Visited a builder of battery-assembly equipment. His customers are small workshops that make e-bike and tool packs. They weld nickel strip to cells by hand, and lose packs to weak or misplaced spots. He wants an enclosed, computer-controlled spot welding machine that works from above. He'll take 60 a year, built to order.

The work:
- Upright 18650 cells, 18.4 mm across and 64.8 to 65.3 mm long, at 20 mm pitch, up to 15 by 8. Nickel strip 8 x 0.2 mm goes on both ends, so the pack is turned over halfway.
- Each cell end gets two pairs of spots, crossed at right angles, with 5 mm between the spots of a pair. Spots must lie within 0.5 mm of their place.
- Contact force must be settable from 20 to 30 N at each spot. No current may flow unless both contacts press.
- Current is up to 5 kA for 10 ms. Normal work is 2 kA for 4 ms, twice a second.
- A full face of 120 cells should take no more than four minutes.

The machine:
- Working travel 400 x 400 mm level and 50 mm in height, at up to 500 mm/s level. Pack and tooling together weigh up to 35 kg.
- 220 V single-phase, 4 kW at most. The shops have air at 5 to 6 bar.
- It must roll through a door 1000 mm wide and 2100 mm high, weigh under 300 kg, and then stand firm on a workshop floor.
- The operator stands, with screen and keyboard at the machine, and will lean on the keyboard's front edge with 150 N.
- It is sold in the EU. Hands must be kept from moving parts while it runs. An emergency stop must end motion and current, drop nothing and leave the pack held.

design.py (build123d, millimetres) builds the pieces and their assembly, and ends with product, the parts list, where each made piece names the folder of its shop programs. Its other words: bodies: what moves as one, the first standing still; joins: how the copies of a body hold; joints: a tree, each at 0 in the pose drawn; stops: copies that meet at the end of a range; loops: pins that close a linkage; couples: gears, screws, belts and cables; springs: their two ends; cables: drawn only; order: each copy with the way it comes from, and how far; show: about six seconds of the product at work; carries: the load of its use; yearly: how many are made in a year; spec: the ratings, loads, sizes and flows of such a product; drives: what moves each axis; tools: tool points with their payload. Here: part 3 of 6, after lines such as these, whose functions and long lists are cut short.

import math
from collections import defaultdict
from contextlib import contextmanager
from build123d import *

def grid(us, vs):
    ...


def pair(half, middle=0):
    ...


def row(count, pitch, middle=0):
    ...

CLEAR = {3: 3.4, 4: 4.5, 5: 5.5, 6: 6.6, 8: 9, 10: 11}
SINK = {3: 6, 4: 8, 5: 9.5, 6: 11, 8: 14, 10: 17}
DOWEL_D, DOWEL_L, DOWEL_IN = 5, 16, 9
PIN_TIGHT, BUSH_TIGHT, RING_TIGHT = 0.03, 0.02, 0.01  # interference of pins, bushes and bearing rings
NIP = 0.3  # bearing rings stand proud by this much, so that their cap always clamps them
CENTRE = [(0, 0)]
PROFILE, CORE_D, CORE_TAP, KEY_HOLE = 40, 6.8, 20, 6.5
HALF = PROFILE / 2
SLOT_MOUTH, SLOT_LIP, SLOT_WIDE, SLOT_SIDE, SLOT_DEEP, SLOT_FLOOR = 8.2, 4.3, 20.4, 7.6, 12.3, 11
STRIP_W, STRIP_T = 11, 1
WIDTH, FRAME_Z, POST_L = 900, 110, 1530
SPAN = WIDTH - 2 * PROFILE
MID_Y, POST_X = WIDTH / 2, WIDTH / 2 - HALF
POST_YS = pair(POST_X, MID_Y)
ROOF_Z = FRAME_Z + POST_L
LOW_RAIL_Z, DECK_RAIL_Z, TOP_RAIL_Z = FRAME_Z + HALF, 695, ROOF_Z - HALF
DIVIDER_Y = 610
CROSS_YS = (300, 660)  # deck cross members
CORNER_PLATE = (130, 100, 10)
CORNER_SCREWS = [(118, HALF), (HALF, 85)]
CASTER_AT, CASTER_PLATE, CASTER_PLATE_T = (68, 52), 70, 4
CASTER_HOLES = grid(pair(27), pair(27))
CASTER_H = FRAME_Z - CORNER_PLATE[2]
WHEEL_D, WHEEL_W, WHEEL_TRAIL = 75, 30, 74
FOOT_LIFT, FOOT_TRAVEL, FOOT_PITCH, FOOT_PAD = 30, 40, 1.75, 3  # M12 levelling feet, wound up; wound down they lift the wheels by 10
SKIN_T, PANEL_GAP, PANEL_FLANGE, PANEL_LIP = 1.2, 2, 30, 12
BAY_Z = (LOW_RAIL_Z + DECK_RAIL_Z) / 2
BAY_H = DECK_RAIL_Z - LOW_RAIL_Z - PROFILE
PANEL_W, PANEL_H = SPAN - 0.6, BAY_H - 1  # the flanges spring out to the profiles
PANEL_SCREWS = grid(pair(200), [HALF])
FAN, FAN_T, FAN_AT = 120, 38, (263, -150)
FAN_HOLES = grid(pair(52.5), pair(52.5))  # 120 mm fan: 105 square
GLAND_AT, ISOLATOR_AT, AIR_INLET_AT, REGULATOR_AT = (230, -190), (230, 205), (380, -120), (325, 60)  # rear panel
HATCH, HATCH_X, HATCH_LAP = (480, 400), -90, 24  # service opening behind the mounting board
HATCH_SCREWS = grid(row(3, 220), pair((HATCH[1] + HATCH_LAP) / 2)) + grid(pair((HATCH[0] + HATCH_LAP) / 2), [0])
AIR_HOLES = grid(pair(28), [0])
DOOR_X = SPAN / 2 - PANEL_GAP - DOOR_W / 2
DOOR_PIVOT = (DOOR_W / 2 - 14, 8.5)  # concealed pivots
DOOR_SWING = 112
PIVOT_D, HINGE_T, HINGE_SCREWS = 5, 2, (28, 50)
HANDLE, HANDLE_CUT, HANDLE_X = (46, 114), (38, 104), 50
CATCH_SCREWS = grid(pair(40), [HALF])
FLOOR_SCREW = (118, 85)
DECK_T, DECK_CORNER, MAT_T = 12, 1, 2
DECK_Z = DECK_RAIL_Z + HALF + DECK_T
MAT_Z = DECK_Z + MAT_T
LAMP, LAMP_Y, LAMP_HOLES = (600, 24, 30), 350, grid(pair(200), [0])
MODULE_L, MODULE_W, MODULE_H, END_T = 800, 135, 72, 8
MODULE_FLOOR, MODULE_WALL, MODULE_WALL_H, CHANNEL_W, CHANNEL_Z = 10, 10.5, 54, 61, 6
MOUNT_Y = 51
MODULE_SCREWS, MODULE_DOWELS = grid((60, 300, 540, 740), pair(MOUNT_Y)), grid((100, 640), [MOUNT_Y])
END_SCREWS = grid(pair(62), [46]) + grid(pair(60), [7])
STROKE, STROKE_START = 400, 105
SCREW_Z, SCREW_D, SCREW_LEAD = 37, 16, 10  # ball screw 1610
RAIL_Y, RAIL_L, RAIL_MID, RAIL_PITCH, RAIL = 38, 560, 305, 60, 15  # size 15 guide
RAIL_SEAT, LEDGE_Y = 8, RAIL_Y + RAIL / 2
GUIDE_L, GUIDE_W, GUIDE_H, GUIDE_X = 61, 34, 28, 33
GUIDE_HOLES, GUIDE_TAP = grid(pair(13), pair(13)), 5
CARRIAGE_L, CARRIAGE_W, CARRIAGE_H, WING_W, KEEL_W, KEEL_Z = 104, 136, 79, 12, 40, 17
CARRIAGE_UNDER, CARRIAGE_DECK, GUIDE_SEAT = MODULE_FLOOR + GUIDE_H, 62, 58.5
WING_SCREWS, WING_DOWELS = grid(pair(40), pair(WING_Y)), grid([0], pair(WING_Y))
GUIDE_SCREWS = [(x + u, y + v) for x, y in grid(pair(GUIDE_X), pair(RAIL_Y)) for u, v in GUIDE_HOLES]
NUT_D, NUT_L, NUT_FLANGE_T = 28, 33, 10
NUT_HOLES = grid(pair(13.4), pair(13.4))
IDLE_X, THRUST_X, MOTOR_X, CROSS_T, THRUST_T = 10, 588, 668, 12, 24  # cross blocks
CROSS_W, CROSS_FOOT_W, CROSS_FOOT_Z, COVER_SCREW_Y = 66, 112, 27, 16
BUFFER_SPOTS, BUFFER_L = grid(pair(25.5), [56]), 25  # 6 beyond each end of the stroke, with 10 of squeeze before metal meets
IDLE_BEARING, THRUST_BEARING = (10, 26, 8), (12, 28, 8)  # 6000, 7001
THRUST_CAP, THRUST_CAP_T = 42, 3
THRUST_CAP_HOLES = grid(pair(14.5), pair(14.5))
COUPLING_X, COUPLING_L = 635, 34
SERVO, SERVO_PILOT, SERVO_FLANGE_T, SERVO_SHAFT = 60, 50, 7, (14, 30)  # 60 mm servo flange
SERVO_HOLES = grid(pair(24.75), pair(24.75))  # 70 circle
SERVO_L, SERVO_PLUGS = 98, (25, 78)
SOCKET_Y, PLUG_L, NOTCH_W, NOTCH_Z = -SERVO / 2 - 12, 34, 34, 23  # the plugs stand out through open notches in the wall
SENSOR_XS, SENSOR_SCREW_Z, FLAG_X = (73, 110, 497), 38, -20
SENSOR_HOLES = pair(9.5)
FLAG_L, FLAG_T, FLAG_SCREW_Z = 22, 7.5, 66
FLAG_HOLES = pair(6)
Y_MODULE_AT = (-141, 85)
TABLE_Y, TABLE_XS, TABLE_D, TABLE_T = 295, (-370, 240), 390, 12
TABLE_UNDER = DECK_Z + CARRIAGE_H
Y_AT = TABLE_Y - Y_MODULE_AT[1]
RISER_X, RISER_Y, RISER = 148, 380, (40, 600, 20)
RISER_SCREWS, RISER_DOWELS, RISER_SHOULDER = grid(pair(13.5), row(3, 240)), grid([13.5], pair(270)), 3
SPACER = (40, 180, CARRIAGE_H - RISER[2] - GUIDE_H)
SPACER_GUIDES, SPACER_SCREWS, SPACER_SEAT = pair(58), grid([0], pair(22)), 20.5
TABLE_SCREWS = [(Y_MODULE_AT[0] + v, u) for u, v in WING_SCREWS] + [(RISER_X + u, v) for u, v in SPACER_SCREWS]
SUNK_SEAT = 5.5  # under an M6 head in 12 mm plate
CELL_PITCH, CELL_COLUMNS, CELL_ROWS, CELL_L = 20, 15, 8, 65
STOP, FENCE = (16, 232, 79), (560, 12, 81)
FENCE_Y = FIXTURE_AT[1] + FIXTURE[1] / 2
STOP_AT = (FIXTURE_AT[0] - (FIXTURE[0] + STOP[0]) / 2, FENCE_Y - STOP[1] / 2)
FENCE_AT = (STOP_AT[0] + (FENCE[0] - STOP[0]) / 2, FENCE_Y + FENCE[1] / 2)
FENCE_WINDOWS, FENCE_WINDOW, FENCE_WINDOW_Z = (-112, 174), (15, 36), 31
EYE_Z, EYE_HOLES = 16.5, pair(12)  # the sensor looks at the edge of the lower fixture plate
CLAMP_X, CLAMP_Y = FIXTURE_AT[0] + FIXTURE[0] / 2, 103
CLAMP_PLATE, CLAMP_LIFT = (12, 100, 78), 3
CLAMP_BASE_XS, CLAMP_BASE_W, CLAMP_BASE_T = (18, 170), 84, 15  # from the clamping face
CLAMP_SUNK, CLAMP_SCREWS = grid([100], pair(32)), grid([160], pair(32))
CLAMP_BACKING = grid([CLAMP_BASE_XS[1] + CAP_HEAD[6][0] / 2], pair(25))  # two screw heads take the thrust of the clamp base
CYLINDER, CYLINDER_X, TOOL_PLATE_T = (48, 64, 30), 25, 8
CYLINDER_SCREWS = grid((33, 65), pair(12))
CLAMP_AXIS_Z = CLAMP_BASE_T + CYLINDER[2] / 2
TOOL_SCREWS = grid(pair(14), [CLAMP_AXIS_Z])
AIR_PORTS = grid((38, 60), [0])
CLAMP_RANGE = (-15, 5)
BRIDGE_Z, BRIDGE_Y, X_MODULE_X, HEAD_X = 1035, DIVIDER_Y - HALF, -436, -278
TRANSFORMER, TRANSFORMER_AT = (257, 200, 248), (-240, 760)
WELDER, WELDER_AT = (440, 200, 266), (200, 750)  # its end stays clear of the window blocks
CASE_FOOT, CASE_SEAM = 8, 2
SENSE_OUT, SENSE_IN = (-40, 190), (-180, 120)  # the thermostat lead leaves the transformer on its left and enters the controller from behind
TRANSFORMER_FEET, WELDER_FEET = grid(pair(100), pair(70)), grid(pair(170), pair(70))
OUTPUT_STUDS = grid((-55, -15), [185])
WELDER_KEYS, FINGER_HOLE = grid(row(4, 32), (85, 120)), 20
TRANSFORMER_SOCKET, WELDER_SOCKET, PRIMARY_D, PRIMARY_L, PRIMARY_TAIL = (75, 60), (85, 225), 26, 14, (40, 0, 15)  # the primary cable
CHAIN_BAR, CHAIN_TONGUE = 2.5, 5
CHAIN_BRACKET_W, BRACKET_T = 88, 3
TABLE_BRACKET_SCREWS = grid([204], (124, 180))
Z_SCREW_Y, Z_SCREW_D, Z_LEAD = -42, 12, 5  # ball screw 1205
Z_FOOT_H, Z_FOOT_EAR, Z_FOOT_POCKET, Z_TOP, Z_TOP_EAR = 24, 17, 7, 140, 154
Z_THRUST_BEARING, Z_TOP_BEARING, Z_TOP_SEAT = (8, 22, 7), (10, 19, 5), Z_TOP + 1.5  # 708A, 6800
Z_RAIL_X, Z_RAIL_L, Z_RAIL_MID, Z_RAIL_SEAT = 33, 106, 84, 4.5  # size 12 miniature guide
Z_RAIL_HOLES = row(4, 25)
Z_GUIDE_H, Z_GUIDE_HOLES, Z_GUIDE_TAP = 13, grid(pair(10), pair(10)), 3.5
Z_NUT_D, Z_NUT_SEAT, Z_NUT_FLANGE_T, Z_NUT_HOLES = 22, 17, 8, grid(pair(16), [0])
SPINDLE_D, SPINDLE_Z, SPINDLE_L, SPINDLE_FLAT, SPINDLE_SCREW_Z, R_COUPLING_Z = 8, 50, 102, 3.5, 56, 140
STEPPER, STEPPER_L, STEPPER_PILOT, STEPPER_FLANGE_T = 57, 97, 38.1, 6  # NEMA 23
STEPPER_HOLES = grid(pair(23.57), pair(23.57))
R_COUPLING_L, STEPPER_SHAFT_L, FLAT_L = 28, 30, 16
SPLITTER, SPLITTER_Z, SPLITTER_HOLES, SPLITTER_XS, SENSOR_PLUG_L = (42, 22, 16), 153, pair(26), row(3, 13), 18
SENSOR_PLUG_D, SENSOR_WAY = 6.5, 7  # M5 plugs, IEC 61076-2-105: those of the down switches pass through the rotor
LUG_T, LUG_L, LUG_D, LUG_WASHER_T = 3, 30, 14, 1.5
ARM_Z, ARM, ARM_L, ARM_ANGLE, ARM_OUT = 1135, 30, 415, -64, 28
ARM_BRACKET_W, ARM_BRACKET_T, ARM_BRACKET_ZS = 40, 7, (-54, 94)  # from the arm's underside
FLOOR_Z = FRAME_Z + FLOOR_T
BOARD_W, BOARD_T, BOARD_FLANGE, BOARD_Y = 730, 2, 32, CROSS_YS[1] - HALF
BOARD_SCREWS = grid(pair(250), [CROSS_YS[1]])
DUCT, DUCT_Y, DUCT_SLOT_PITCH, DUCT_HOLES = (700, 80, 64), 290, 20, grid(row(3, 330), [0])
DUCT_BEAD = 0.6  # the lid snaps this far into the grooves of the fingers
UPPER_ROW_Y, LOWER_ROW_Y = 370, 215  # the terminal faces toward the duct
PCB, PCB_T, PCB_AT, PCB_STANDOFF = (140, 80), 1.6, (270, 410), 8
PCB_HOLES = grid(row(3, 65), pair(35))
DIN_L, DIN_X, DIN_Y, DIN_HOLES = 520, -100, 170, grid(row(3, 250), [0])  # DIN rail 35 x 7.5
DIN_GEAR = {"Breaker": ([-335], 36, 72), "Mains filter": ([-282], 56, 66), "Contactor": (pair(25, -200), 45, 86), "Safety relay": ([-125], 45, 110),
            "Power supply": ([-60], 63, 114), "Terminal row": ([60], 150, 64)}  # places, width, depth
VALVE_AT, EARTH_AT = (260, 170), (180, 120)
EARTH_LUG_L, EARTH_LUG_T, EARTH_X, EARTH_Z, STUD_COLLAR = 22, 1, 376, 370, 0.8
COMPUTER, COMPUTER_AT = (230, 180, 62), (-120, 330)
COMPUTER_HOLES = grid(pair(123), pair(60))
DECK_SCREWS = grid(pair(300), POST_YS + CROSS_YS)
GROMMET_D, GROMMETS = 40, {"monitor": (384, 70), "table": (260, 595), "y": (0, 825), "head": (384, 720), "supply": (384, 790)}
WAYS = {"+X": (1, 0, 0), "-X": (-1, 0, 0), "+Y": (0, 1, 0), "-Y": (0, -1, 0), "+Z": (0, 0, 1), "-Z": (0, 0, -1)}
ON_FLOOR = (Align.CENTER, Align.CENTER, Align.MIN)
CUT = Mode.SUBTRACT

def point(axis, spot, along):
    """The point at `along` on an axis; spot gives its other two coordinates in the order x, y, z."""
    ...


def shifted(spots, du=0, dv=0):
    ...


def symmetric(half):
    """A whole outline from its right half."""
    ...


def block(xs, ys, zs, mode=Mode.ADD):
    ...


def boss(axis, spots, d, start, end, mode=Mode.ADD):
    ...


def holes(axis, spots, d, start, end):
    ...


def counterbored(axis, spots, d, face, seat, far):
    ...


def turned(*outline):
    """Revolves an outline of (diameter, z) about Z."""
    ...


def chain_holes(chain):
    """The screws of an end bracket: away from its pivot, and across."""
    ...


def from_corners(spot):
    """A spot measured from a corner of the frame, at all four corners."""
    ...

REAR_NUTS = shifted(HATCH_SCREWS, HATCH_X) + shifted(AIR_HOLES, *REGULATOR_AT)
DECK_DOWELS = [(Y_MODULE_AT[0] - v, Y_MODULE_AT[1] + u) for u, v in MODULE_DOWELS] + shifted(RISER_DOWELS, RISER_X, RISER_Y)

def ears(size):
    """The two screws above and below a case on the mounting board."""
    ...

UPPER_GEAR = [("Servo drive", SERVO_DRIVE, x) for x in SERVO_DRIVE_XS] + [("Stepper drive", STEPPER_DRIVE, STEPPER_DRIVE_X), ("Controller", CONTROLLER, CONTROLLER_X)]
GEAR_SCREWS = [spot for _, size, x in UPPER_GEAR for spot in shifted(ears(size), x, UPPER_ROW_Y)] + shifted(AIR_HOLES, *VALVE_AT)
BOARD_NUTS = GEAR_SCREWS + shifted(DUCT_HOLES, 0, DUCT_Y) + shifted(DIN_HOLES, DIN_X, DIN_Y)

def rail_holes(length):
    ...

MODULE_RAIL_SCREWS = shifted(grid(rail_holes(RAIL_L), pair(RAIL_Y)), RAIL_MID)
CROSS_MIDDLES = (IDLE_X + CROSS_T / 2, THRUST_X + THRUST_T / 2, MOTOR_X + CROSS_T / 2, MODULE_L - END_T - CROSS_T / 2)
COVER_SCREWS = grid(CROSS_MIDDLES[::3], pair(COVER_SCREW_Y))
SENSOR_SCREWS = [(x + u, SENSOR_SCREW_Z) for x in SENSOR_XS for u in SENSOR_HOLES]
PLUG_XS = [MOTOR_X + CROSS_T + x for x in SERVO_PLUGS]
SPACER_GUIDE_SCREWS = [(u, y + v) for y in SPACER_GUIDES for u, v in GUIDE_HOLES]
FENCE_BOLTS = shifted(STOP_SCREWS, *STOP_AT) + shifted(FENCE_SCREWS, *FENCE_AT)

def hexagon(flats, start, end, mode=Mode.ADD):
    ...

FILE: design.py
# ---------------------------------------------------------------- bought drive parts
def make_guide_rail(length):
    side = RAIL / 2
    with BuildPart() as rail:
        with BuildSketch(Plane.YZ):
            Polygon(*symmetric([(side, 0), (side, 5), (side - 2, 7), (side - 2, 9), (side, 11), (side, 13), (side - 2, RAIL)]), align=None)
        extrude(amount=length / 2, both=True)
        counterbored("Z", grid(rail_holes(length), [0]), 4, RAIL, RAIL_SEAT, 0)
    return rail.part


def make_guide_block():
    side = RAIL / 2 + 0.05
    with BuildPart() as guide:
        block(pair(GUIDE_L / 2 - 10), pair(GUIDE_W / 2), (4.3, GUIDE_H))
        block(pair(GUIDE_L / 2), pair(GUIDE_W / 2 - 0.5), (4.3, GUIDE_H - 1))
        with BuildSketch(Plane.YZ):
            Polygon(*symmetric([(side, 0), (side, 5), (side - 2, 7), (side - 2, 9), (side, 11), (side, RAIL + 0.05)]), align=None)
        extrude(amount=GUIDE_L, both=True, mode=CUT)
        holes("Z", GUIDE_HOLES, 4, GUIDE_H, GUIDE_H - GUIDE_TAP)
    return guide.part


def make_z_rail():
    with BuildPart() as rail:
        with BuildSketch(Plane.YZ):
            Polygon(*symmetric([(6, 0), (6, 4.5), (5, 5.5), (6, 6.5), (6, 8)]), align=None)
        extrude(amount=Z_RAIL_L / 2, both=True)
        counterbored("Z", grid(Z_RAIL_HOLES, [0]), 3, 8, Z_RAIL_SEAT, 0)
    return rail.part


def make_z_guide():
    with BuildPart() as guide:
        block(pair(22.7), pair(13.5), (3, Z_GUIDE_H))
        with BuildSketch(Plane.YZ):
            Polygon(*symmetric([(6.05, 0), (6.05, 4.5), (5.05, 5.5), (6.05, 6.5), (6.05, 8.05)]), align=None)
        extrude(amount=30, both=True, mode=CUT)
        holes("Z", Z_GUIDE_HOLES, 3, Z_GUIDE_H, Z_GUIDE_H - Z_GUIDE_TAP)
    return guide.part


def stepped(*steps):
    """A shaft along Z: z, diameter, z, diameter, ... z."""
    zs, ds = steps[::2], steps[1::2]
    turned((0, zs[0]), *[(d, z) for k, d in enumerate(ds) for z in zs[k:k + 2]], (0, zs[-1]))


IDLE_BEARING_X, THRUST_END = IDLE_X + 2, THRUST_X + THRUST_T + NIP


def make_ball_screw():
    shoulder, thrust = IDLE_BEARING_X + IDLE_BEARING[2], THRUST_END - 2 * THRUST_BEARING[2]
    with BuildPart() as screw:
        stepped(IDLE_X + 1, IDLE_BEARING[0] + RING_TIGHT, shoulder, 14, shoulder + 4, SCREW_D, thrust, THRUST_BEARING[0], THRUST_END + 15, 10, COUPLING_X + 12)
    return screw.part


def make_ball_nut():
    with BuildPart() as nut:
        stepped(-NUT_L, NUT_D - 0.04, 0, 48, NUT_FLANGE_T)
        block(pair(24), pair(KEEL_W / 2), (-NUT_L, NUT_FLANGE_T), Mode.INTERSECT)
        holes("Z", CENTRE, SCREW_D + 0.1, -NUT_L, NUT_FLANGE_T)
        holes("Z", NUT_HOLES, CLEAR[5], 0, NUT_FLANGE_T)
    return nut.part


def make_z_ball_screw():
    thrust = Z_FOOT_POCKET + 2 * Z_THRUST_BEARING[2]
    with BuildPart() as screw:
        stepped(-1, Z_THRUST_BEARING[0], thrust, Z_SCREW_D, Z_TOP_SEAT, Z_TOP_BEARING[0] + RING_TIGHT, Z_TOP + 19)
    return screw.part


def make_z_ball_nut():
    with BuildPart() as nut:
        stepped(-27, Z_NUT_D - 0.04, 0, 42, Z_NUT_FLANGE_T)
        block(pair(21), pair(12), (-27, Z_NUT_FLANGE_T), Mode.INTERSECT)
        holes("Z", CENTRE, Z_SCREW_D + 0.1, -27, Z_NUT_FLANGE_T)
        holes("Z", Z_NUT_HOLES, CLEAR[4], 0, Z_NUT_FLANGE_T)
    return nut.part


def make_locknut(d, nose, flats, high):
    with BuildPart() as nut:
        boss("Z", CENTRE, nose, 0, high / 2)
        hexagon(flats, high / 3, high)
        holes("Z", CENTRE, d, 0, high)
    return nut.part


def make_coupling(d, length, bores, split):
    with BuildPart() as coupling:
        stepped(0, d, 0.4 * length, d - 3, 0.47 * length, d, 0.53 * length, d - 3, 0.6 * length, d, length)
        holes("Z", CENTRE, bores[0], 0, split)
        holes("Z", CENTRE, bores[1], split, length)
        clamp_screws = grid([0.33 * d], (0.2 * length, 0.8 * length))
        holes("Y", clamp_screws, 6, -4, -d)
        boss("Y", clamp_screws, 5.4, -4, -7)
    return coupling.part


def make_r_coupling():
    with BuildPart() as coupling:
        add(make_coupling(34, R_COUPLING_L, (SPINDLE_D, SPINDLE_D), R_COUPLING_L / 2))
        block(pair(SPINDLE_D / 2), (SPINDLE_FLAT, SPINDLE_D), (0, R_COUPLING_L))  # D bores
    return coupling.part


def make_buffer():
    with BuildPart() as buffer:
        turned((0, -8), (4, -8), (4, 0), (15, 0), (11, BUFFER_L), (0, BUFFER_L))
    return buffer.part


def motor_case(size, length, flange_t, bolts, bolt, pilot, shaft):
    """A square motor behind z = 0, its corners fluted for the bolts."""
    with BuildSketch() as section:
        RectangleRounded(size, size, 4)
    extrude(section.sketch, amount=-length)
    flute = size - 2 * bolts[-1][0] + SINK[bolt]
    with BuildSketch(Plane.XY.offset(-flange_t)) as flutes, GridLocations(size, size, 2, 2):
        RectangleRounded(flute, flute, SINK[bolt] / 2)
    extrude(flutes.sketch, amount=-length, mode=CUT)
    boss("Z", CENTRE, pilot - 0.04, 0, 2.5)
    holes("Z", bolts, CLEAR[bolt], 0, -flange_t)
    holes("Z", CENTRE, shaft + 0.1, 2.5, 4 - length)
    holes("Z", CENTRE, 31, -14, 20 - length)


def make_motor_rotor(length, shaft, reach):
    with BuildPart() as rotor:
        stepped(5 - length, shaft, 20.2 - length, 30, -14.2, shaft, reach)
    return rotor.part


def make_servo():
    with BuildPart() as servo:
        motor_case(SERVO, SERVO_L, SERVO_FLANGE_T, SERVO_HOLES, 5, SERVO_PILOT, SERVO_SHAFT[0])
        for z in SERVO_PLUGS:  # keyed sockets: power, encoder
            block(pair(11), (SOCKET_Y, -SERVO / 2), pair(9, -z))
            block(pair(8), (SOCKET_Y, SOCKET_Y + 8), pair(6, -z), CUT)
    return servo.part


def make_servo_plug():
    with BuildPart() as plug:
        block(pair(6), pair(8), (-7.5, 0))
        block(pair(9), pair(11), (0, 24))
        boss("Z", CENTRE, 12, 0, PLUG_L)
    return plug.part


def motor_ribs(size, zs, places):
    """Grooves along all four sides of a motor."""
    with BuildSketch(Plane.XY.offset(zs[0])) as grooves, PolarLocations(size / 2, 4), Locations(*grid([0], places)):
        Rectangle(2, 1.5)
    extrude(grooves.sketch, amount=zs[1] - zs[0], mode=CUT)


Z_SERVO_L, Z_ENCODER_L, Z_SERVO_PLUGS = 71, 18, (25, 58)


def make_z_servo():
    with BuildPart() as servo:
        motor_case(SERVO, Z_SERVO_L, SERVO_FLANGE_T, SERVO_HOLES, 5, SERVO_PILOT, SERVO_SHAFT[0])
        motor_ribs(SERVO, (-Z_SERVO_L, -SERVO_FLANGE_T), pair(13) + pair(17))
        for z in Z_SERVO_PLUGS:  # keyed sockets: power with brake, encoder
            block(pair(11), (SOCKET_Y, -SERVO / 2), pair(9, -z))
    return servo.part


def make_z_encoder():
    with BuildPart() as cover:
        block(pair(SERVO / 2), pair(SERVO / 2), (-Z_SERVO_L, -Z_SERVO_L - Z_ENCODER_L))
        chamfer(cover.edges().filter_by(Axis.Z), 17)
        chamfer(cover.edges().group_by(Axis.Z)[0], 2)
    return cover.part


def make_stepper():
    with BuildPart() as stepper:
        motor_case(STEPPER, STEPPER_L, STEPPER_FLANGE_T, STEPPER_HOLES, 4, STEPPER_PILOT, SPINDLE_D)
        motor_ribs(STEPPER, (-STEPPER_L, -STEPPER_FLANGE_T), pair(16))
        with BuildSketch(Plane.XY.offset(-12), Plane.XY.offset(20 - STEPPER_L)):  # seams of the end caps
            Rectangle(STEPPER, STEPPER)
            Rectangle(STEPPER - 1, STEPPER - 1, mode=CUT)
        extrude(amount=0.6, mode=CUT)
        block(pair(14), (-STEPPER / 2 - 5, -STEPPER / 2), pair(8, -48))  # keyed sockets: windings, encoder
    return stepper.part


def make_stepper_rotor():
    with BuildPart() as rotor:
        add(make_motor_rotor(STEPPER_L, SPINDLE_D, STEPPER_SHAFT_L))
        block((SPINDLE_FLAT, SPINDLE_D), pair(SPINDLE_D), pair(FLAT_L, STEPPER_SHAFT_L), CUT)
    return rotor.part


def make_slot_sensor():
    with BuildPart() as sensor:
        block(pair(13), (-3, 0), pair(4))
        block(pair(6.5), (-13, 0), (-10, 13))
        block(pair(7), (-9, -5), (3, 13), CUT)
        holes("Y", grid(SENSOR_HOLES, [0]), CLEAR[3], -3, 0)
    return sensor.part


def make_block_sensor(wide, high, deep, spots):
    with BuildPart() as sensor:
        Box(wide, high, deep, align=ON_FLOOR)
        block(pair(spots[1] + 4), pair(4.5), (0, 3))
        holes("Z", grid(spots, [0]), CLEAR[3], 0, 3)
    return sensor.part


def make_sensor_splitter():
    wide, high, deep = SPLITTER
    with BuildPart() as splitter:
        add(make_block_sensor(*SPLITTER, SPLITTER_HOLES))
        boss("Y", grid(SPLITTER_XS, [deep / 2]), SENSOR_PLUG_D, 0, -high / 2 - SENSOR_PLUG_L)
        boss("Y", [(SPLITTER_XS[0], deep / 2)], 9, 0, high / 2 + 5)
        boss("X", [(high / 2, deep / 2)], 8, SPLITTER_XS[0], -wide / 2 - SENSOR_PLUG_L / 2)
    return splitter.part


def make_barrel_sensor(d, length, plug=0):
    with BuildPart() as sensor:
        stepped(0, d - 1, 1, d, length)
        boss("Z", CENTRE, d - 1.5, 1, length + plug)
    return sensor.part


CYLINDER_GUIDES = grid(pair(23), [CLAMP_AXIS_Z])


def make_cylinder():
    long, wide, high = CYLINDER
    end, top = CYLINDER_X + long, CLAMP_BASE_T + high
    with BuildPart() as body:
        block((CYLINDER_X, end), pair(wide / 2), (CLAMP_BASE_T, top))
        holes("X", CYLINDER_GUIDES, 10.1, CYLINDER_X, end)
        holes("X", [(0, CLAMP_AXIS_Z)], 8.1, CYLINDER_X, end - 4)
        holes("X", [(0, CLAMP_AXIS_Z)], 16, end - 13 + CLAMP_RANGE[0], end - 7 + CLAMP_RANGE[1])
        counterbored("Z", CYLINDER_SCREWS, 4, top, top - 5, CLAMP_BASE_T)
        holes("Z", AIR_PORTS, 5, top, top - 5.5)
        holes("Y", [(x, top - 6) for x, _ in AIR_PORTS], 6, -wide / 2, 1.5 - wide / 2)
        for y in pair(wide / 2):
            block((CYLINDER_X, end), pair(2, y), pair(1.5, CLAMP_BASE_T + 8), CUT)
    return body.part


def make_cylinder_rod():
    start, end = CLAMP_PLATE[0], CYLINDER_X + CYLINDER[0]
    with BuildPart() as rod:
        block((start, start + TOOL_PLATE_T), pair(CYLINDER[1] / 2 - 1), pair(13, CLAMP_AXIS_Z))
        boss("X", CYLINDER_GUIDES, 10, start, end - 6)
        boss("X", [(0, CLAMP_AXIS_Z)], 8, start, end - 7)
        boss("X", [(0, CLAMP_AXIS_Z)], 15.9, end - 13, end - 7)
        holes("X", TOOL_SCREWS, 5, start, start + TOOL_PLATE_T)
    return rod.part


def make_throttle():
    with BuildPart() as throttle:
        stepped(-4, 5, 0, 10, 13, 4, 18, 6, 23)
        boss("X", [(0, 7.5)], 9, 0, 20)
    return throttle.part


def make_lug(bolt):
    with BuildPart() as lug:
        with BuildSketch(), Locations((3, 0)):
            SlotOverall(22, 16)
        extrude(amount=LUG_T)
        boss("X", [(0, LUG_D / 2 + 0.2)], LUG_D, 9, LUG_L)
        holes("Z", CENTRE, bolt + 0.5, 0, LUG_T)
    return lug.part


def make_primary_plug():
    reach, _, z = PRIMARY_TAIL
    with BuildPart() as plug:
        stepped(2 - PRIMARY_L, 32, 2, 28, z + 12)
        holes("Z", CENTRE, PRIMARY_D, -PRIMARY_L, 0)
        boss("X", [(0, z)], 20, 0, reach)
    return plug.part

def make_chain_link(chain, end=None):
    """Eyes at x = 0, pins a pitch on. The backs butt when the chain is straight, the slants at its least radius. end: "fixed" or "moving" for the brackets."""
    pitch, high, wide, wall = chain[:4]
    r, lean, pin = high / 2 - 1.5, high / 2 * math.tan(math.radians(90 / chain[5] + 2.5)), high / 9
    ends = [x for x, left_off in ((0, "fixed"), (pitch, "moving")) if end != left_off]
    with BuildPart() as link:
        with BuildSketch(Plane.XZ.offset(wide / 2 - wall)):
            Polygon((0.3, -high / 2), (pitch - 0.3, -high / 2), (pitch, 0), (pitch - lean, high / 2), (lean, high / 2), (0, 0), align=None)
            with Locations(*grid(ends, [0])):
                Circle(r)
        extrude(amount=wall)
        for x in ends:
            with BuildSketch(Plane.XZ.offset(wide / 2 - (wall / 2 + 0.1 if x else wall))), Locations((x, 0)):
                Circle(r + 0.3)
                if x:
                    Circle(pin, mode=CUT)
            extrude(amount=wall / 2 + 0.1, mode=CUT)
        if end != "fixed":
            holes("Y", CENTRE, 2 * pin + 0.3, 0, 0.6 - wide / 2)
        if end != "moving":
            holes("Y", [(pitch, 0)], 3 * pin, -wide, 0.8 - wide / 2)
        mirror(about=Plane.XZ)
        if end:
            screws = [(u if end == "moving" else pitch - u, v) for u, v in chain_holes(chain)]
            block(pair(pitch / 4 - 0.5, screws[0][0]), pair(wide / 2 - 1), (-high / 2, (CHAIN_TONGUE if end == "moving" else CHAIN_BAR) - high / 2))
            holes("Z", screws, 4 if end == "moving" else CLEAR[4], -high / 2, 0)
        else:
            for z in pair((high - CHAIN_BAR) / 2):
                block(pair(pitch / 5, pitch / 2), pair(wide / 2 - wall), pair(CHAIN_BAR / 2, z))
    return link.part


def make_cable_clamp(chain, reach):
    """Sits between the cheeks of a drag chain's bracket, and grips the cables."""
    with BuildPart() as clamp:
        block(pair(chain[0] / 10), pair(chain[2] / 2 - chain[3]), (reach, chain[1] / 2))
    return clamp.part


# ---------------------------------------------------------------- bought electrics
def vented_case(size, feet, vents):
    wide, deep, high = size
    block(pair(wide / 2), pair(deep / 2), (CASE_FOOT, CASE_FOOT + high))
    boss("Z", feet, 26, 0, CASE_FOOT)
    holes("Z", feet, 6, 0, 12)
    with BuildSketch(Plane.XZ.offset(deep / 2)) as slots, Locations(*vents):
        Rectangle(16, 3.5)
    extrude(slots.sketch, amount=-6, mode=CUT)
    boss("Y", grid(pair(wide / 2 - 9), (45, high - 28)) + [(0, CASE_FOOT + 9)], 6, 0, -deep / 2 - 1.5)
    with BuildSketch(*[Plane.YZ.offset(x) for x in pair(wide / 2)]) as seams, Locations((0, CASE_FOOT + high / 2)):  # seams of the end panels
        Rectangle(deep - 2 * CASE_SEAM, high - 2 * CASE_SEAM)
        Rectangle(deep - 4 * CASE_SEAM, high - 4 * CASE_SEAM, mode=CUT)
    extrude(seams.sketch, amount=CASE_SEAM, both=True, mode=CUT)


def make_transformer():
    end, ear, top = TRANSFORMER[0] / 2, 5 - TRANSFORMER[1] / 2, CASE_FOOT + TRANSFORMER[2]
    with BuildPart() as case:
        vented_case(TRANSFORMER, TRANSFORMER_FEET, grid((37, 75), row(17, 10.8, 129)) + grid([56], row(16, 10.8, 129)))
        block((end - 3, end), (-80, 10), (150, 215), CUT)
        boss("X", OUTPUT_STUDS, 24, end - 3, end + 6)
        holes("X", OUTPUT_STUDS, 8, end + 6, end - 10)
        boss("X", [TRANSFORMER_SOCKET], PRIMARY_D, end, end + PRIMARY_L)
        boss("X", [SENSE_OUT], 12, -end, -end - 3)
        block((-end - 13, 8 - end), (ear, ear + 3), (top - 100, top + 27))  # upright mounting ear
        boss("Y", grid([3 - end], (top + 7, top + 19)), 5, ear, ear - 1.5)
    return case.part


def make_welder():
    end = WELDER[0] / 2
    with BuildPart() as case:
        vented_case(WELDER, WELDER_FEET, grid((67, 105), row(19, 10.8, 141)) + grid([86], row(18, 10.8, 141)))
        block((end - 2, end), pair(65), (160, 245), CUT)  # display and keys
        boss("X", WELDER_KEYS, 16, end, end + 3)
        boss("X", [WELDER_SOCKET], PRIMARY_D, -end, -end - PRIMARY_L)  # sockets: output, mains, trigger
        boss("X", [(50, 70)], 20, -end, -end - 8)
        boss("X", [(65, 45)], 14, -end, -end - 8)
    return case.part


def make_gear(size):
    """A drive or the controller: screwed on by two ears, with a row of keyed plugs toward the duct."""
    wide, high, deep = size
    with BuildPart() as gear:
        block(pair(wide / 2), (-10, high + 10), (0, 3))
        block(pair(wide / 2), (10, high), (0, deep))
        block(pair(wide / 2 - 3), (0, 10), (0, 60))
        block((4 - wide / 2, 0), (high - 30, high - 10), (deep - 1, deep), CUT)
        for x in row(4, 5, wide / 2 - 13):
            block(pair(1.5, x), (14, high), (deep - 12, deep), CUT)
        holes("Z", ears(size), CLEAR[4], 0, 3)
    return gear.part


def make_din_rail():
    with BuildPart() as rail:
        with BuildSketch(Plane.YZ):
            Polygon(*symmetric([(13.5, 0), (13.5, 6.5), (17.5, 6.5), (17.5, 7.5), (12.5, 7.5), (12.5, 1)]), align=None)
        extrude(amount=DIN_L / 2, both=True)
        holes("Z", DIN_HOLES, CLEAR[4], 0, 1)
    return rail.part


def make_din_gear(name):
    _, wide, deep = DIN_GEAR[name]
    reach = LOWER_ROW_Y - DIN_Y
    with BuildPart() as gear:
        block(pair(wide / 2), pair(reach), (4, 60))
        block(pair(wide / 2), pair(22.5 if deep < 100 else reach), (4, deep))
        block(pair(wide), pair(17.55), (6.45, 7.5), CUT)
        block(pair(wide), pair(17), (0, 7.5), CUT)
        if deep < 100:
            holes("Z", grid(row(wide // 17, 17), pair(34)), 6, 54, 60)  # terminal screws
    return gear.part


def make_duct():
    long, wide, deep = DUCT
    with BuildPart() as duct:
        Box(*DUCT, align=ON_FLOOR)
        block(pair(long), pair(wide / 2 - 2), (2, deep), CUT)
        with BuildSketch(Plane.XY.offset(5)), GridLocations(DUCT_SLOT_PITCH, 0, long // DUCT_SLOT_PITCH, 1):
            Rectangle(13, wide)
        extrude(amount=deep, mode=CUT)
        for y in pair(wide / 2):
            block(pair(long), pair(DUCT_BEAD, y), (deep - 3.5, deep - 1.5), CUT)
        holes("Z", DUCT_HOLES, CLEAR[4], 0, 2)
    return duct.part


def make_duct_lid():
    long, wide, deep = DUCT
    with BuildPart() as lid:
        block(pair(long / 2), pair(wide / 2 + 1.5), (deep - 3, deep + 1.5))
        block(pair(long), pair(wide / 2), (deep - 1.5, deep), CUT)
        block(pair(long), pair(wide / 2 - DUCT_BEAD), (0, deep), CUT)
    return lid.part


def make_valve():
    with BuildPart() as valve:
        block(pair(34), pair(7), (0, 3))
        block(pair(20), pair(30), (0, 56))
        block(pair(11), pair(75), (3, 31))  # a solenoid at each end
        boss("Y", grid([0], pair(6, 43)), 10, 30, 42)
        holes("Z", AIR_HOLES, CLEAR[4], 0, 3)
    return valve.part


def make_regulator():
    with BuildPart() as regulator:
        block(pair(34), pair(7), (0, 3))
        block(pair(20), pair(20), (0, 46))
        boss("Y", [(0, 25)], 36, -95, -20)  # filter bowl
        boss("Y", [(0, 25)], 28, 20, 60)
        boss("Z", CENTRE, 38, 46, 66)  # gauge
        boss("X", [(0, 25)], 14, 20, 76)  # shut-off slide and coupling
        boss("X", [(0, 25)], 26, 38, 58)
        holes("Z", AIR_HOLES, CLEAR[4], 0, 3)
    return regulator.part


def make_computer():
    wide, deep, high = COMPUTER
    with BuildPart() as computer:
        Box(*COMPUTER, align=ON_FLOOR)
        block(pair(wide / 2 + 16), pair(deep / 2 - 15), (0, 2))
        with BuildSketch(Plane.XY.offset(high)), GridLocations(14, 0, 15, 1):
            Rectangle(9, deep)
        extrude(amount=-10, mode=CUT)
        holes("Z", COMPUTER_HOLES, CLEAR[4], 0, 2)
    return computer.part


def make_panel_fitting(d, flats, out, bore):
    """A gland or bulkhead fitting, its thread toward -z."""
    with BuildPart() as fitting:
        stepped(-12, d, 0, flats - 2, out)
        hexagon(flats, 0, 6)
        holes("Z", CENTRE, bore, -12, out)
    return fitting.part


def make_panel_nut(d, flats):
    with BuildPart() as nut:
        hexagon(flats, 0, 5)
        holes("Z", CENTRE, d, 0, 5)
    return nut.part


def make_isolator():
    with BuildPart() as isolator:
        Box(48, 54, 56, align=ON_FLOOR)
        holes("Z", CENTRE, 22, 0, 12)
        holes("Z", CENTRE, 8.1, 0, 25)
    return isolator.part


def make_isolator_plate():
    with BuildPart() as plate:
        Box(64, 64, 6, align=ON_FLOOR)
        stepped(-11, 22, 0)
        holes("Z", CENTRE, 8.1, -11, 6)
    return plate.part


def make_isolator_knob():
    with BuildPart() as knob:
        stepped(-25, 8, 6.1, 48, 16)
        block(pair(6), pair(26), (6.1, 34))
    return knob.part


def make_work_light():
    long, wide, high = LAMP
    with BuildPart() as lamp:
        block(pair(long / 2), pair(wide / 2 - 1), (0, high - wide / 2))
        boss("X", [(0, high - wide / 2)], wide - 2, *pair(long / 2))
        for x in pair(long / 2 - 16):
            block(pair(16, x), pair(wide / 2), (0, high))
        holes("Z", LAMP_HOLES, 4, 0, 10)
    return lamp.part


def make_earth_lug():
    with BuildPart() as lug:
        with BuildSketch(), Locations((3, 0)):
            SlotOverall(18, 12)
        extrude(amount=EARTH_LUG_T)
        boss("X", [(0, 3.2)], 6, 8, EARTH_LUG_L)
        holes("Z", CENTRE, 6.4, 0, EARTH_LUG_T)
    return lug.part


# ---------------------------------------------------------------- layout: every copy's place, body and step of assembly
PLACES, BODIES = defaultdict(list), defaultdict(list, frame=[])
STEPS, JOINS, JOINTS, STOPS, COUPLES, DRIVES, LOOPS, SPRINGS = [[]], [], [], [], [], [], [], []
HERE = Location()


def facing(at, z_way, x_way=None):
    """A place whose z (and x) point the given ways."""
    return Location(Plane(at, x_dir=WAYS[x_way or ("+Z" if z_way[1] == "X" else "+X")], z_dir=WAYS[z_way]))


def join(copies, other, how):
    JOINS.extend([copy, other, how] for copy in ([copies] if isinstance(copies, str) else copies))


def lock(screws, other):
    """Medium-strength thread locker, on threads that are turned on or hammered in use."""
    join(screws, other, "glue")


class Unit:
    """A sub-assembly's coordinates, and the body that its pieces ride on."""

    def __init__(self, place=HERE, body="frame"):
        self.place, self.body = place, body

    def sub(self, place=HERE, body=None):
        return Unit(self.place * place, body or self.body)

    def at(self, *spot):
        return [round(v, 4) for v in (self.place * Pos(*spot)).position]

    def way(self, way):
        return [round(v, 6) for v in (self.place * Pos(*WAYS.get(way, way))).position - self.place.position]

    def copy(self, piece, place=HERE):
        PLACES[piece].append(self.place * place)
        BODIES[self.body].append(f"{piece}-{len(PLACES[piece])}")
        return BODIES[self.body][-1]

    def step(self, copies, way, travel, then=None, **more):
        """then: a second move of 80 mm on the way out."""
        route = {"path": [[travel * v for v in self.way(way)], [80 * v for v in self.way(then)]]} if then else {"from": self.way(way), "travel": travel}
        STEPS[-1].append({"put": copies, **route, **more})
        return copies

    def put(self, piece, place=HERE, way="+Z", travel=60):
        return self.step([self.copy(piece, place)], way, travel)[0]

    def each(self, piece, way, spots, face, travel=40, **more):
        """Screws and the like: one at each spot of a face, all coming from `way`."""
        return self.step([self.copy(piece, facing(point(way[1], spot, face), way)) for spot in spots], way, travel, **more)

    def screws(self, piece, way, spots, face, **more):
        return self.each(piece, way, spots, face, int(piece.rpartition("x")[2]) + 12, **more)

    def guide_screws(self, piece, way, spots, face, guides, reach, along, shift):
        """A guide rail's screws; the blocks are pushed along for those that they cover."""
        middles = [PLACES[name][int(k) - 1].position for name, _, k in (guide.rpartition("-") for guide in guides)]
        covered = [spot for spot in spots if any((Vector(self.at(*point(way[1], spot, face))) - middle).length < reach for middle in middles)]
        self.screws(piece, way, [spot for spot in spots if spot not in covered], face)
        self.screws(piece, way, covered, face, aside={guide: [shift * v for v in self.way(along)] for guide in guides})

    def via(self, x, y, z, way=None):
        """A point of a cable's way: a corner, or with `way` a point that it passes in that direction."""
        return self.body, Vector(self.at(x, y, z)), way and Vector(self.way(way)).normalized()

    def twisted(self, piece, way):
        """Goes through a profile's slot, and is locked by a quarter turn."""
        return self.step([self.copy(piece)], way, 14, turn={"at": self.at(0, 0, 0), "axis": self.way(way), "angle": 90})[0]

    def slot_nuts(self, way, spots, face, slot):
        return [self.sub(facing(point(way[1], spot, face), way, slot)).twisted("Slot nut", "+Z") for spot in spots]

    def clinch_nuts(self, d, spots, sheet):
        """Pressed into the underside of a sheet that lies on z = 0."""
        join(self.each(f"Clinch nut M{d}", "-Z", spots, 0, 20), sheet, "press")

    def bearing(self, name, place, turning, way, travel=60):
        return self.step([self.sub(body=turning).copy(f"{name} inner ring", place), self.copy(f"{name} outer ring", place)], way, travel)

    @contextmanager
    def group(self, name, way, travel, **more):
        STEPS.append([])
        yield
        steps = STEPS.pop()
        STEPS[-1].append({"group": name, "steps": steps})
        self.step(["@" + name], way, travel, **more)

    def joint(self, name, kind, body, at, axis, **more):
        JOINTS.append({"name": name, "type": kind, "on": self.body, "moves": body, "at": self.at(*at), "axis": self.way(axis), **more})
        return self.sub(body=body)


FRAME = Unit()


def lay_rail(name, piece, start, along, way="+Z", travel=None, x_way=None, length=SPAN):
    """A rail with a screw in each end, whose heads slide along the slots of its neighbours."""
    rail = FRAME.sub(facing(start, along, x_way))
    with FRAME.group(name, way, travel or ROOF_Z - start[2] + PROFILE):
        copy = rail.put(piece)
        rail_screws(rail, length)
    return rail, copy


def rail_screws(rail, length=SPAN):
    rail.screws("Button screw M8x20", "-Z", CENTRE, -SLOT_LIP)
    rail.screws("Button screw M8x20", "+Z", CENTRE, length + SLOT_LIP)


STRIPS = []  # piece, the profile's coordinates, its copy, the way that the slot faces


def fit_cross_rails(level, z):
    for y, side, way in zip(POST_YS, ("front", "rear"), ("-Y", "+Y")):
        STRIPS.append(("Rail strip", *lay_rail(f"{side} {level} rail", "Rail", (-SPAN / 2, y, z), "+X"), way))


SIDES = list(zip(pair(POST_X), ("left", "right"), ("-X", "+X")))
DIVIDERS = grid(pair(POST_X), [DIVIDER_Y])


def fit_base():
    posts = [FRAME.sub(Pos(x, y, FRAME_Z)) for x, y in grid(pair(POST_X), POST_YS)]
    for post, copy, (across, deep) in zip(posts, FRAME.step([post.copy("Post") for post in posts], "+Z", 60), grid(("-X", "+X"), ("-Y", "+Y"))):
        STRIPS.append(("Post strip", post, copy, across))
        if (across, deep) == ("+X", "-Y"):
            STRIPS.extend([("Lower post strip", post, copy, deep), ("Upper post strip", post.sub(Pos(0, 0, ARM_Z + ARM_BRACKET_ZS[1] - FRAME_Z)), copy, deep)])
        else:
            STRIPS.append(("Post strip", post, copy, deep))
    fit_cross_rails("bottom", LOW_RAIL_Z)
    for x, side, way in SIDES:
        STRIPS.append(("Rail strip", *lay_rail(f"{side} bottom rail", "Rail", (x, PROFILE, LOW_RAIL_Z), "+Y"), way))
    along_x, along_y = (from_corners(spot) for spot in CORNER_SCREWS)
    FRAME.slot_nuts("-Z", along_x, FRAME_Z, "+X")
    FRAME.slot_nuts("-Z", along_y, FRAME_Z, "+Y")
    lies = zip(from_corners((0, 0)), ("+Z", "-Z", "-Z", "+Z"), ("+X", "+X", "-X", "-X"))
    FRAME.step([FRAME.copy("Corner plate", facing((*spot, FRAME_Z - CORNER_PLATE[2] / 2), up, inward)) for spot, up, inward in lies], "-Z", 30)
    FRAME.screws("Button screw M8x20", "-Z", from_corners((HALF, HALF)), CASTER_H)
    FRAME.screws("Button screw M6x20", "-Z", along_x + along_y, CASTER_H)
    for k, spot in enumerate(from_corners(CASTER_AT), 1):
        caster, axle = FRAME.sub(Pos(*spot)), (WHEEL_TRAIL, 0, WHEEL_D / 2)
        fork = caster.joint(f"caster {k}", "hinge", f"caster fork {k}", (0, 0, CASTER_H - 12), "+Z")
        wheel = fork.joint(f"wheel {k}", "hinge", f"caster wheel {k}", axle, "+Y")
        foot = fork.joint(f"foot {k}", "screw", f"caster foot {k}", (0, 0, 66), "+Z", pitch=FOOT_PITCH, range=[round(-360 * FOOT_TRAVEL / FOOT_PITCH), 0])
        caster.step([caster.copy("Caster plate"), fork.copy("Caster fork"), foot.copy("Caster foot", Pos(0, 0, FOOT_LIFT)),
                     foot.copy("Caster pad", Pos(0, 0, FOOT_LIFT)), wheel.copy("Caster wheel", facing(axle, "+Y"))], "-Z", 30)
        caster.screws("Button screw M6x12", "-Z", CASTER_HOLES, CASTER_H - CASTER_PLATE_T)
    with FRAME.group("floor", "+Z", POST_L):
        floor = FRAME.sub(Pos(0, 0, FRAME_Z))
        sheet = floor.put("Floor pan", Pos(0, MID_Y))
        floor.clinch_nuts(4, shifted(COMPUTER_HOLES, *COMPUTER_AT), sheet)
        floor.clinch_nuts(6, BOARD_SCREWS, sheet)
    FRAME.screws("Button screw M6x12", "+Z", from_corners(FLOOR_SCREW), FLOOR_Z)


BOARD = FRAME.sub(facing((0, BOARD_Y, FLOOR_Z), "-Y"))
GEAR = BOARD.sub(Pos(0, 0, BOARD_T))
EARTH_BARREL = Pos(EARTH_LUG_L, 0, EARTH_LUG_T + 3.2)
EARTH_LUGS = []  # those on frame, doors and panels


def fit_earth_lug(stud, fastener="Nut M6"):
    stud.put("Lock washer", travel=20)
    stud.put("Earth lug", Pos(0, 0, EARTH_LUG_T), travel=20)
    stud.put(fastener, Pos(0, 0, 2 * EARTH_LUG_T), travel=20)
    return stud.sub(EARTH_BARREL)


def earth(sheet, stud):
    """A stud welded to the inside of a painted sheet."""
    join(stud.put("Earth stud", travel=50), sheet, "weld")
    EARTH_LUGS.append(fit_earth_lug(stud.sub(Pos(0, 0, STUD_COLLAR))))


def fit_controls():
    computer = FRAME.sub(Pos(*COMPUTER_AT, FLOOR_Z))
    computer.put("Computer")
    computer.screws("Button screw M4x8", "+Z", COMPUTER_HOLES, 2)
    with FRAME.group("control gear", "+Z", POST_L):
        sheet = BOARD.put("Mounting board")
        BOARD.clinch_nuts(4, BOARD_NUTS, sheet)
        join(BOARD.step([BOARD.copy("Standoff M3x10", Pos(*spot)) for spot in shifted(PCB_HOLES, *PCB_AT)], "-Z", 20), sheet, "press")
        for piece, _, x in UPPER_GEAR:
            GEAR.put(piece, Pos(x, UPPER_ROW_Y))
        GEAR.put("Clamp valve", Pos(*VALVE_AT))
        GEAR.screws("Button screw M4x8", "+Z", GEAR_SCREWS, 3)
        duct = GEAR.put("Wire duct", Pos(0, DUCT_Y))
        GEAR.screws("Button screw M4x8", "+Z", shifted(DUCT_HOLES, 0, DUCT_Y), 2)
        rail = GEAR.put("DIN rail", Pos(DIN_X, DIN_Y))
        GEAR.screws("Button screw M4x8", "+Z", shifted(DIN_HOLES, DIN_X, DIN_Y), 1)
        join([GEAR.put(piece, Pos(x, DIN_Y)) for piece, (xs, _, _) in DIN_GEAR.items() for x in xs], rail, "snap")
        BOARD.screws("Button screw M6x12", "-Z", [EARTH_AT], 0)
        fit_earth_lug(GEAR.sub(Pos(*EARTH_AT) * Rot(0, 0, 90)))
        join(GEAR.put("Duct lid", Pos(0, DUCT_Y)), duct, "snap")
        pcb = GEAR.sub(Pos(*PCB_AT))
        pcb.put("Interface board", Pos(0, 0, PCB_STANDOFF))
        pcb.screws("Cap screw M3x8", "+Z", PCB_HOLES, PCB_STANDOFF + PCB_T)
    FRAME.screws("Button screw M6x12", "+Z", BOARD_SCREWS, FLOOR_Z + BOARD_T)


RIGHT_PANEL, LEFT_PANEL = FRAME.sub(facing((WIDTH / 2, MID_Y, BAY_Z), "-X", "-Y")), FRAME.sub(facing((-WIDTH / 2, MID_Y, BAY_Z), "+X", "+Y"))
REAR_PANEL = FRAME.sub(facing((0, WIDTH, BAY_Z), "-Y"))
REGULATOR, SERVICE_COVER = REAR_PANEL.sub(facing((*REGULATOR_AT, 0), "-Z", "-X")), REAR_PANEL.sub(Pos(HATCH_X, 0, -SKIN_T))


def fit_cabinet():
    fit_cross_rails("deck", DECK_RAIL_Z)
    with FRAME.group("deck frame", "+Z", ROOF_Z - DECK_RAIL_Z + PROFILE):
        rails = [FRAME.sub(facing((x, PROFILE, DECK_RAIL_Z), "+Y")) for x, _, _ in SIDES]
        for rail, copy, (_, _, way) in zip(rails, FRAME.step([rail.copy("Side rail") for rail in rails], "+Z", 60), SIDES):
            STRIPS.append(("Rail strip", rail, copy, way))
        for k, y in enumerate(CROSS_YS, 1):
            lay_rail(f"cross member {k}", "Rail", (-SPAN / 2, y, DECK_RAIL_Z), "+X", "+Y", WIDTH - y)
        for rail in rails:
            rail_screws(rail)
        FRAME.slot_nuts("-Z", BOARD_SCREWS + [(EARTH_X, CROSS_YS[0])], DECK_RAIL_Z - HALF, "+X")
        EARTH_LUGS.append(fit_earth_lug(FRAME.sub(facing((EARTH_X, CROSS_YS[0], DECK_RAIL_Z - HALF + STRIP_T), "-Z", "+Y")), "Button screw M6x12"))
    FRAME.screws("Button screw M6x12", "-Z", BOARD_SCREWS, DECK_RAIL_Z - HALF - BOARD_T)
    for x, _, way in SIDES:
        divider = FRAME.sub(Pos(x, DIVIDER_Y, DECK_RAIL_Z + HALF))
        STRIPS.append(("Divider strip", divider, divider.put("Divider"), way))
        divider.each("Cap screw M8x45", "-Z", CENTRE, SLOT_DEEP - PROFILE, 70, then=way)
    FRAME.slot_nuts("+Z", CATCH_SCREWS, LOW_RAIL_Z + HALF, "+X")
    catch = FRAME.put("Door catch", Pos(0, 0, LOW_RAIL_Z + HALF))
    FRAME.screws("Button screw M6x12", "+Z", CATCH_SCREWS, LOW_RAIL_Z + HALF + 2)
    for x, side, outward in zip(pair(DOOR_X), ("left", "right"), ("-X", "+X")):
        bay, (pivot_x, pivot_z) = FRAME.sub(facing((x, 0, BAY_Z), "+Y", outward)), DOOR_PIVOT
        spots, ends = [(pivot_x - u, HALF) for u in HINGE_SCREWS], ((1, "-Y", "Left hinge", "+X"), (-1, "+Y", "Right hinge", "-X"))
        for end, way, _, _ in ends:
            bay.slot_nuts(way, spots, end * BAY_H / 2, "+X")
        with bay.group(f"{side} door", "-Z", 80):
            leaf = bay.sub(body=f"{side} door")
            door = leaf.put("Door")
            join(leaf.put("Door handle", Pos(HANDLE_X - DOOR_X, 0), "-Z"), door, "snap")
            earth(door, Unit(facing((math.copysign(EARTH_X, x), SKIN_T, EARTH_Z), "+Y", "-Z"), leaf.body))
            for end, way, hinge, x_way in ends:
                bay.put(hinge, facing((pivot_x, end * BAY_H / 2, pivot_z), way, x_way), "+Y" if end > 0 else "-Y")
        for end, way, _, _ in ends:
            bay.screws("Button screw M6x12", way, spots, end * (BAY_H / 2 - HINGE_T), then="+Z")
        bay.joint(f"{side} door", "hinge", leaf.body, (pivot_x, 0, pivot_z), "-Y", range=[0, DOOR_SWING])
        STOPS.append({"joint": f"{side} door", "at": 0, "between": [door, catch]})
    for panel in (RIGHT_PANEL, LEFT_PANEL, REAR_PANEL):
        for end, way in ((1, "-X"), (-1, "+X")):
            panel.slot_nuts(way, PANEL_SCREWS, end * SPAN / 2, "+Y")
    hanging = Pos(0, EARTH_Z - BAY_Z, SKIN_T) * Rot(0, 0, -90)
    with RIGHT_PANEL.group("fan panel", "-Z", 80):
        earth(RIGHT_PANEL.put("Side panel"), RIGHT_PANEL.sub(hanging))
        fan = RIGHT_PANEL.sub(Pos(*FAN_AT))
        fan.put("Fan", Pos(0, 0, SKIN_T))
        for way, face, wire in (("-Z", 0, -1.6), ("+Z", SKIN_T + FAN_T, 1.6)):
            fan.each("Fan guard", way, CENTRE, face)
            fan.screws("Button screw M4x10", way, FAN_HOLES, face + wire)
    with LEFT_PANEL.group("outlet panel", "-Z", 80):
        earth(LEFT_PANEL.put("Side panel"), LEFT_PANEL.sub(hanging))
    with REAR_PANEL.group("inlet panel", "-Z", 90):
        sheet = REAR_PANEL.put("Rear panel")
        earth(sheet, REAR_PANEL.sub(Pos(EARTH_X, 0) * hanging))
        join(REAR_PANEL.each("Clinch nut M4", "+Z", REAR_NUTS, SKIN_T, 20), sheet, "press")
        REGULATOR.put("Air regulator")
        REGULATOR.each("Button screw M4x8", "+Z", AIR_HOLES, 3, 10, then="+Y")
        for outer, inner, spot in (("Mains gland", "Gland nut", GLAND_AT), ("Air inlet", "Air inlet nut", AIR_INLET_AT)):
            REAR_PANEL.each(outer, "-Z", [spot], 0)
            REAR_PANEL.each(inner, "+Z", [spot], SKIN_T)
        handle = REAR_PANEL.sub(facing((*ISOLATOR_AT, 0), "-Z"))
        knob = handle.joint("main switch", "hinge", "isolator knob", (0, 0, 0), "+Z", range=[0, 90])
        handle.step([handle.copy("Isolator plate"), knob.copy("Isolator knob")], "+Z", 40)
        REAR_PANEL.each("Isolator", "+Z", [ISOLATOR_AT], SKIN_T)
    for panel in (RIGHT_PANEL, LEFT_PANEL, REAR_PANEL):
        for end, way in ((1, "-X"), (-1, "+X")):
            panel.screws("Button screw M6x12", way, PANEL_SCREWS, end * (PANEL_W / 2 - SKIN_T), then="+Z")


def fit_service_cover():
    """Goes on last, when the cables have been drawn."""
    with SERVICE_COVER.group("service cover", "-Z", 80):
        earth(SERVICE_COVER.put("Service cover"), SERVICE_COVER.sub(Pos(HATCH[0] / 2 - 40, EARTH_Z - BAY_Z, SKIN_T) * Rot(0, 0, -90)))
    SERVICE_COVER.screws("Button screw M4x8", "-Z", HATCH_SCREWS, 0)


def fit_deck():
    under = DECK_Z - DECK_T
    FRAME.slot_nuts("+Z", DECK_SCREWS, under, "+X")
    deck = FRAME.put("Deck", Pos(0, 0, under), travel=ROOF_Z - under + 20)
    FRAME.screws("Cap screw M6x16", "+Z", DECK_SCREWS, under + SUNK_SEAT)
    join(FRAME.put("Mat", Pos(0, 0, DECK_Z), travel=ROOF_Z - under), deck, "glue")
    join([FRAME.put(f"{name.title()} cable entry", Pos(*spot, MAT_Z)) for name, spot in GROMMETS.items()], deck, "press")
    join(FRAME.each("Dowel 5x16", "+Z", DECK_DOWELS, DECK_Z - DOWEL_IN), deck, "press")


def fit_module(module, axis, body, position, way):
    """Builds a linear module on the bench and mounts it. Gives the coordinates of its carriage."""
    with module.group(f"{axis} module", way, 120):
        module.put("Module base")
        slide = module.joint(axis, "slide", body, (position, 0, SCREW_Z), "+X", range=[STROKE_START - position, STROKE_START + STROKE - position]).sub(Pos(position, 0, 0))
        screw = module.joint(f"{axis} screw", "hinge", f"{axis} screw", (THRUST_END, 0, SCREW_Z), "+X")
        guides = []
        for y in pair(RAIL_Y):
            guides += [slide.copy("Guide block", Pos(x, y, MODULE_FLOOR)) for x in pair(GUIDE_X)]
            module.step([module.copy("Guide rail", Pos(RAIL_MID, y, MODULE_FLOOR)), *guides[-2:]], "+Z", 60)
        module.guide_screws("Cap screw M4x16", "+Z", MODULE_RAIL_SCREWS, MODULE_FLOOR + RAIL_SEAT, guides, 38, "+X", 200)

        def on_axis(x, toward="+X"):
            return facing((x, 0, SCREW_Z), toward)

        with module.group(f"{axis} screw set", "+Z", 90):
            shaft, nut = module.step([screw.copy("Ball screw", on_axis(0)), slide.copy("Ball nut", on_axis(CARRIAGE_L / 2))], "+Z", 60)
            carriage = slide.put("Carriage", way="-X", travel=position + CARRIAGE_L)
            slide.screws("Cap screw M5x20", "+X", shifted(NUT_HOLES, 0, SCREW_Z), CARRIAGE_L / 2 + NUT_FLANGE_T)
            join(slide.each("Dowel 5x16", "+Z", WING_DOWELS, CARRIAGE_H - DOWEL_IN), carriage, "press")
            with module.group(f"{axis} thrust bearings", "+X", 90):
                module.put("Thrust block", Pos(THRUST_X, 0, 0))
                for k in (2, 1):
                    module.bearing("7001", on_axis(THRUST_END - k * THRUST_BEARING[2]), screw.body, "+X")
                module.put("Thrust cap", on_axis(THRUST_END), "+X")
                module.screws("Button screw M4x10", "+X", shifted(THRUST_CAP_HOLES, 0, SCREW_Z), THRUST_END + THRUST_CAP_T)
                module.each("Buffer", "-X", BUFFER_SPOTS, THRUST_X)
            screw.put("Locknut M12", on_axis(THRUST_END), "+X")
            coupling = screw.put("Coupling", on_axis(COUPLING_X), "+X")
            join(module.bearing("6000", on_axis(IDLE_BEARING_X), screw.body, "-X")[0], shaft, "press")
            module.put("Idle block", Pos(IDLE_X, 0, 0), "-X")
            module.each("Buffer", "+X", BUFFER_SPOTS, IDLE_X + CROSS_T, 20)
        slide.screws("Cap screw M4x25", "+Z", GUIDE_SCREWS, GUIDE_SEAT)
        module.put("Servo plate", Pos(MOTOR_X, 0, 0), "+X", 140)
        motor, rotor = module.step([unit.copy(piece, on_axis(MOTOR_X + CROSS_T, "-X")) for unit, piece in ((module, "Servo"), (screw, "Servo rotor"))], "+X", 160)
        module.screws("Cap screw M5x16", "+X", shifted(SERVO_HOLES, 0, SCREW_Z), MOTOR_X + CROSS_T + SERVO_FLANGE_T)
        module.put("Idle block", Pos(MODULE_L - END_T - CROSS_T, 0, 0), travel=80)  # carries the cover's far end
        module.screws("Cap screw M5x25", "+Z", grid(CROSS_MIDDLES, pair(MOUNT_Y)), CROSS_FOOT_Z)
        join([shaft, rotor], coupling, "clamp")
        for end in (module, module.sub(Pos(MODULE_L, 0, 0) * Rot(0, 0, 180))):
            end.put("End plate", way="-X")
            end.screws("Cap screw M4x12", "-X", END_SCREWS, END_T / 2)
        module.step([module.copy("Slot sensor", Pos(x, -MODULE_W / 2, SENSOR_SCREW_Z)) for x in SENSOR_XS], "-Y", 30)
        module.screws("Cap screw M3x8", "-Y", SENSOR_SCREWS, -MODULE_W / 2 - 3)
        flag = slide.sub(Pos(FLAG_X, -CARRIAGE_W / 2, FLAG_SCREW_Z))
        flag.put("Flag", way="-Y")
        flag.screws("Cap screw M3x12", "-Y", grid(FLAG_HOLES, [0]), -FLAG_T)
        module.each("Servo plug", "-Y", grid(PLUG_XS, [SCREW_Z]), SOCKET_Y)
    module.screws("Button screw M6x20", "+Z", MODULE_SCREWS, MODULE_FLOOR)
    module.put("Module cover")
    module.screws("Button screw M4x10", "+Z", COVER_SCREWS, MODULE_H)
    COUPLES.append({"follows": screw.body, "drive": axis, "ratio": -360 / SCREW_LEAD, "between": [shaft, nut], "unit": True})
    DRIVES.append({"joint": axis, "by": [motor, rotor], "rated": 718, "peak": 2150, "speed": 500})  # 1.27 N m, 3000 rpm, lead 10, 90 %
    return slide


Y_MODULE = FRAME.sub(facing((*Y_MODULE_AT, DECK_Z), "+Z", "+Y"))
X_MODULE = FRAME.sub(facing((X_MODULE_X, BRIDGE_Y, BRIDGE_Z), "-Y"))
TABLE = Unit(Pos(0, TABLE_Y, TABLE_UNDER), "table")
CLAMP = TABLE.sub(Pos(CLAMP_X, CLAMP_Y, TABLE_T))
THROTTLES = [CLAMP.sub(Pos(x, y, CLAMP_BASE_T + CYLINDER[2]) * Rot(0, 0, turn)) for (x, y), turn in zip(AIR_PORTS, (35, 10))]
FIXTURE_EYE = TABLE.sub(facing((FENCE_AT[0] + FENCE_WINDOWS[0], FENCE_Y + FENCE[1], TABLE_T + EYE_Z), "+Y"))
LOADED = {0: CELL_ROWS, 1: CELL_ROWS, CELL_COLUMNS - 1: CELL_ROWS // 2}  # cells in each filled column, from the front

def fit_table():
    fit_module(Y_MODULE, "y", "table", Y_AT, "+Z")
    riser = FRAME.sub(Pos(RISER_X, RISER_Y, DECK_Z))
    riser.put("Riser")
    riser.screws("Cap screw M5x20", "+Z", RISER_SCREWS, RISER[2] / 2)
    spacer, along = TABLE.sub(Pos(RISER_X, 0, -SPACER[2])), Rot(0, 0, 90)
    _, *guides = riser.step([riser.copy("Support rail", Pos(0, 0, RISER[2]) * along), *[spacer.copy("Support block", Pos(0, y, -GUIDE_H) * along) for y in SPACER_GUIDES]], "+Z", 60)
    riser.guide_screws("Cap screw M4x16", "+Z", grid([0], rail_holes(RISER[1])), RISER[2] + RAIL_SEAT, guides, 38, "+Y", 200)
    spacer.put("Spacer")
    spacer.screws("Cap screw M4x25", "+Z", SPACER_GUIDE_SCREWS, SPACER_SEAT)
    with TABLE.group("table", "+Z", 100):
        TABLE.put("Table")
        TABLE.put("Side stop", Pos(*STOP_AT, TABLE_T))
        TABLE.put("Back fence", Pos(*FENCE_AT, TABLE_T))
        TABLE.screws("Button screw M6x25", "-Z", FENCE_BOLTS, 0)
        FIXTURE_EYE.put("Fixture sensor")
        FIXTURE_EYE.screws("Cap screw M3x8", "+Z", grid(EYE_HOLES, [0]), 3)
        TABLE.put("Table bracket", Pos(0, 0, -BRACKET_T), "-Z")
        TABLE.screws("Cap screw M5x20", "+Z", TABLE_BRACKET_SCREWS, TABLE_T)
        TABLE.each("Nut M5", "-Z", TABLE_BRACKET_SCREWS, -BRACKET_T)
        CLAMP.screws("Cap screw M6x10", "+Z", CLAMP_BACKING, 0)
        CLAMP.put("Clamp base")
        CLAMP.screws("Cap screw M6x16", "+Z", CLAMP_SUNK, SUNK_SEAT)
        CLAMP.screws("Cap screw M6x25", "+Z", CLAMP_SCREWS, CLAMP_BASE_T)
        jaw = CLAMP.joint("clamp", "slide", "clamp", (CYLINDER_X, 0, CLAMP_AXIS_Z), "+X", range=list(CLAMP_RANGE))
        cylinder = CLAMP.step([CLAMP.copy("Clamp cylinder"), jaw.copy("Clamp rod")], "+Z", 60)
        DRIVES.append({"joint": "clamp", "by": cylinder, "rated": 100, "peak": 120, "speed": 100})  # bore 16 at 5 and 6 bar
        CLAMP.screws("Cap screw M4x35", "+Z", CYLINDER_SCREWS, CLAMP_BASE_T + CYLINDER[2] - 5)
        jaw.put("Clamp plate", way="-X")
        jaw.screws("Cap screw M5x12", "-X", TOOL_SCREWS, CLAMP_PLATE[0] / 2)
        for throttle in THROTTLES:
            throttle.put("Throttle")
    TABLE.screws("Cap screw M6x16", "+Z", TABLE_SCREWS, SUNK_SEAT)
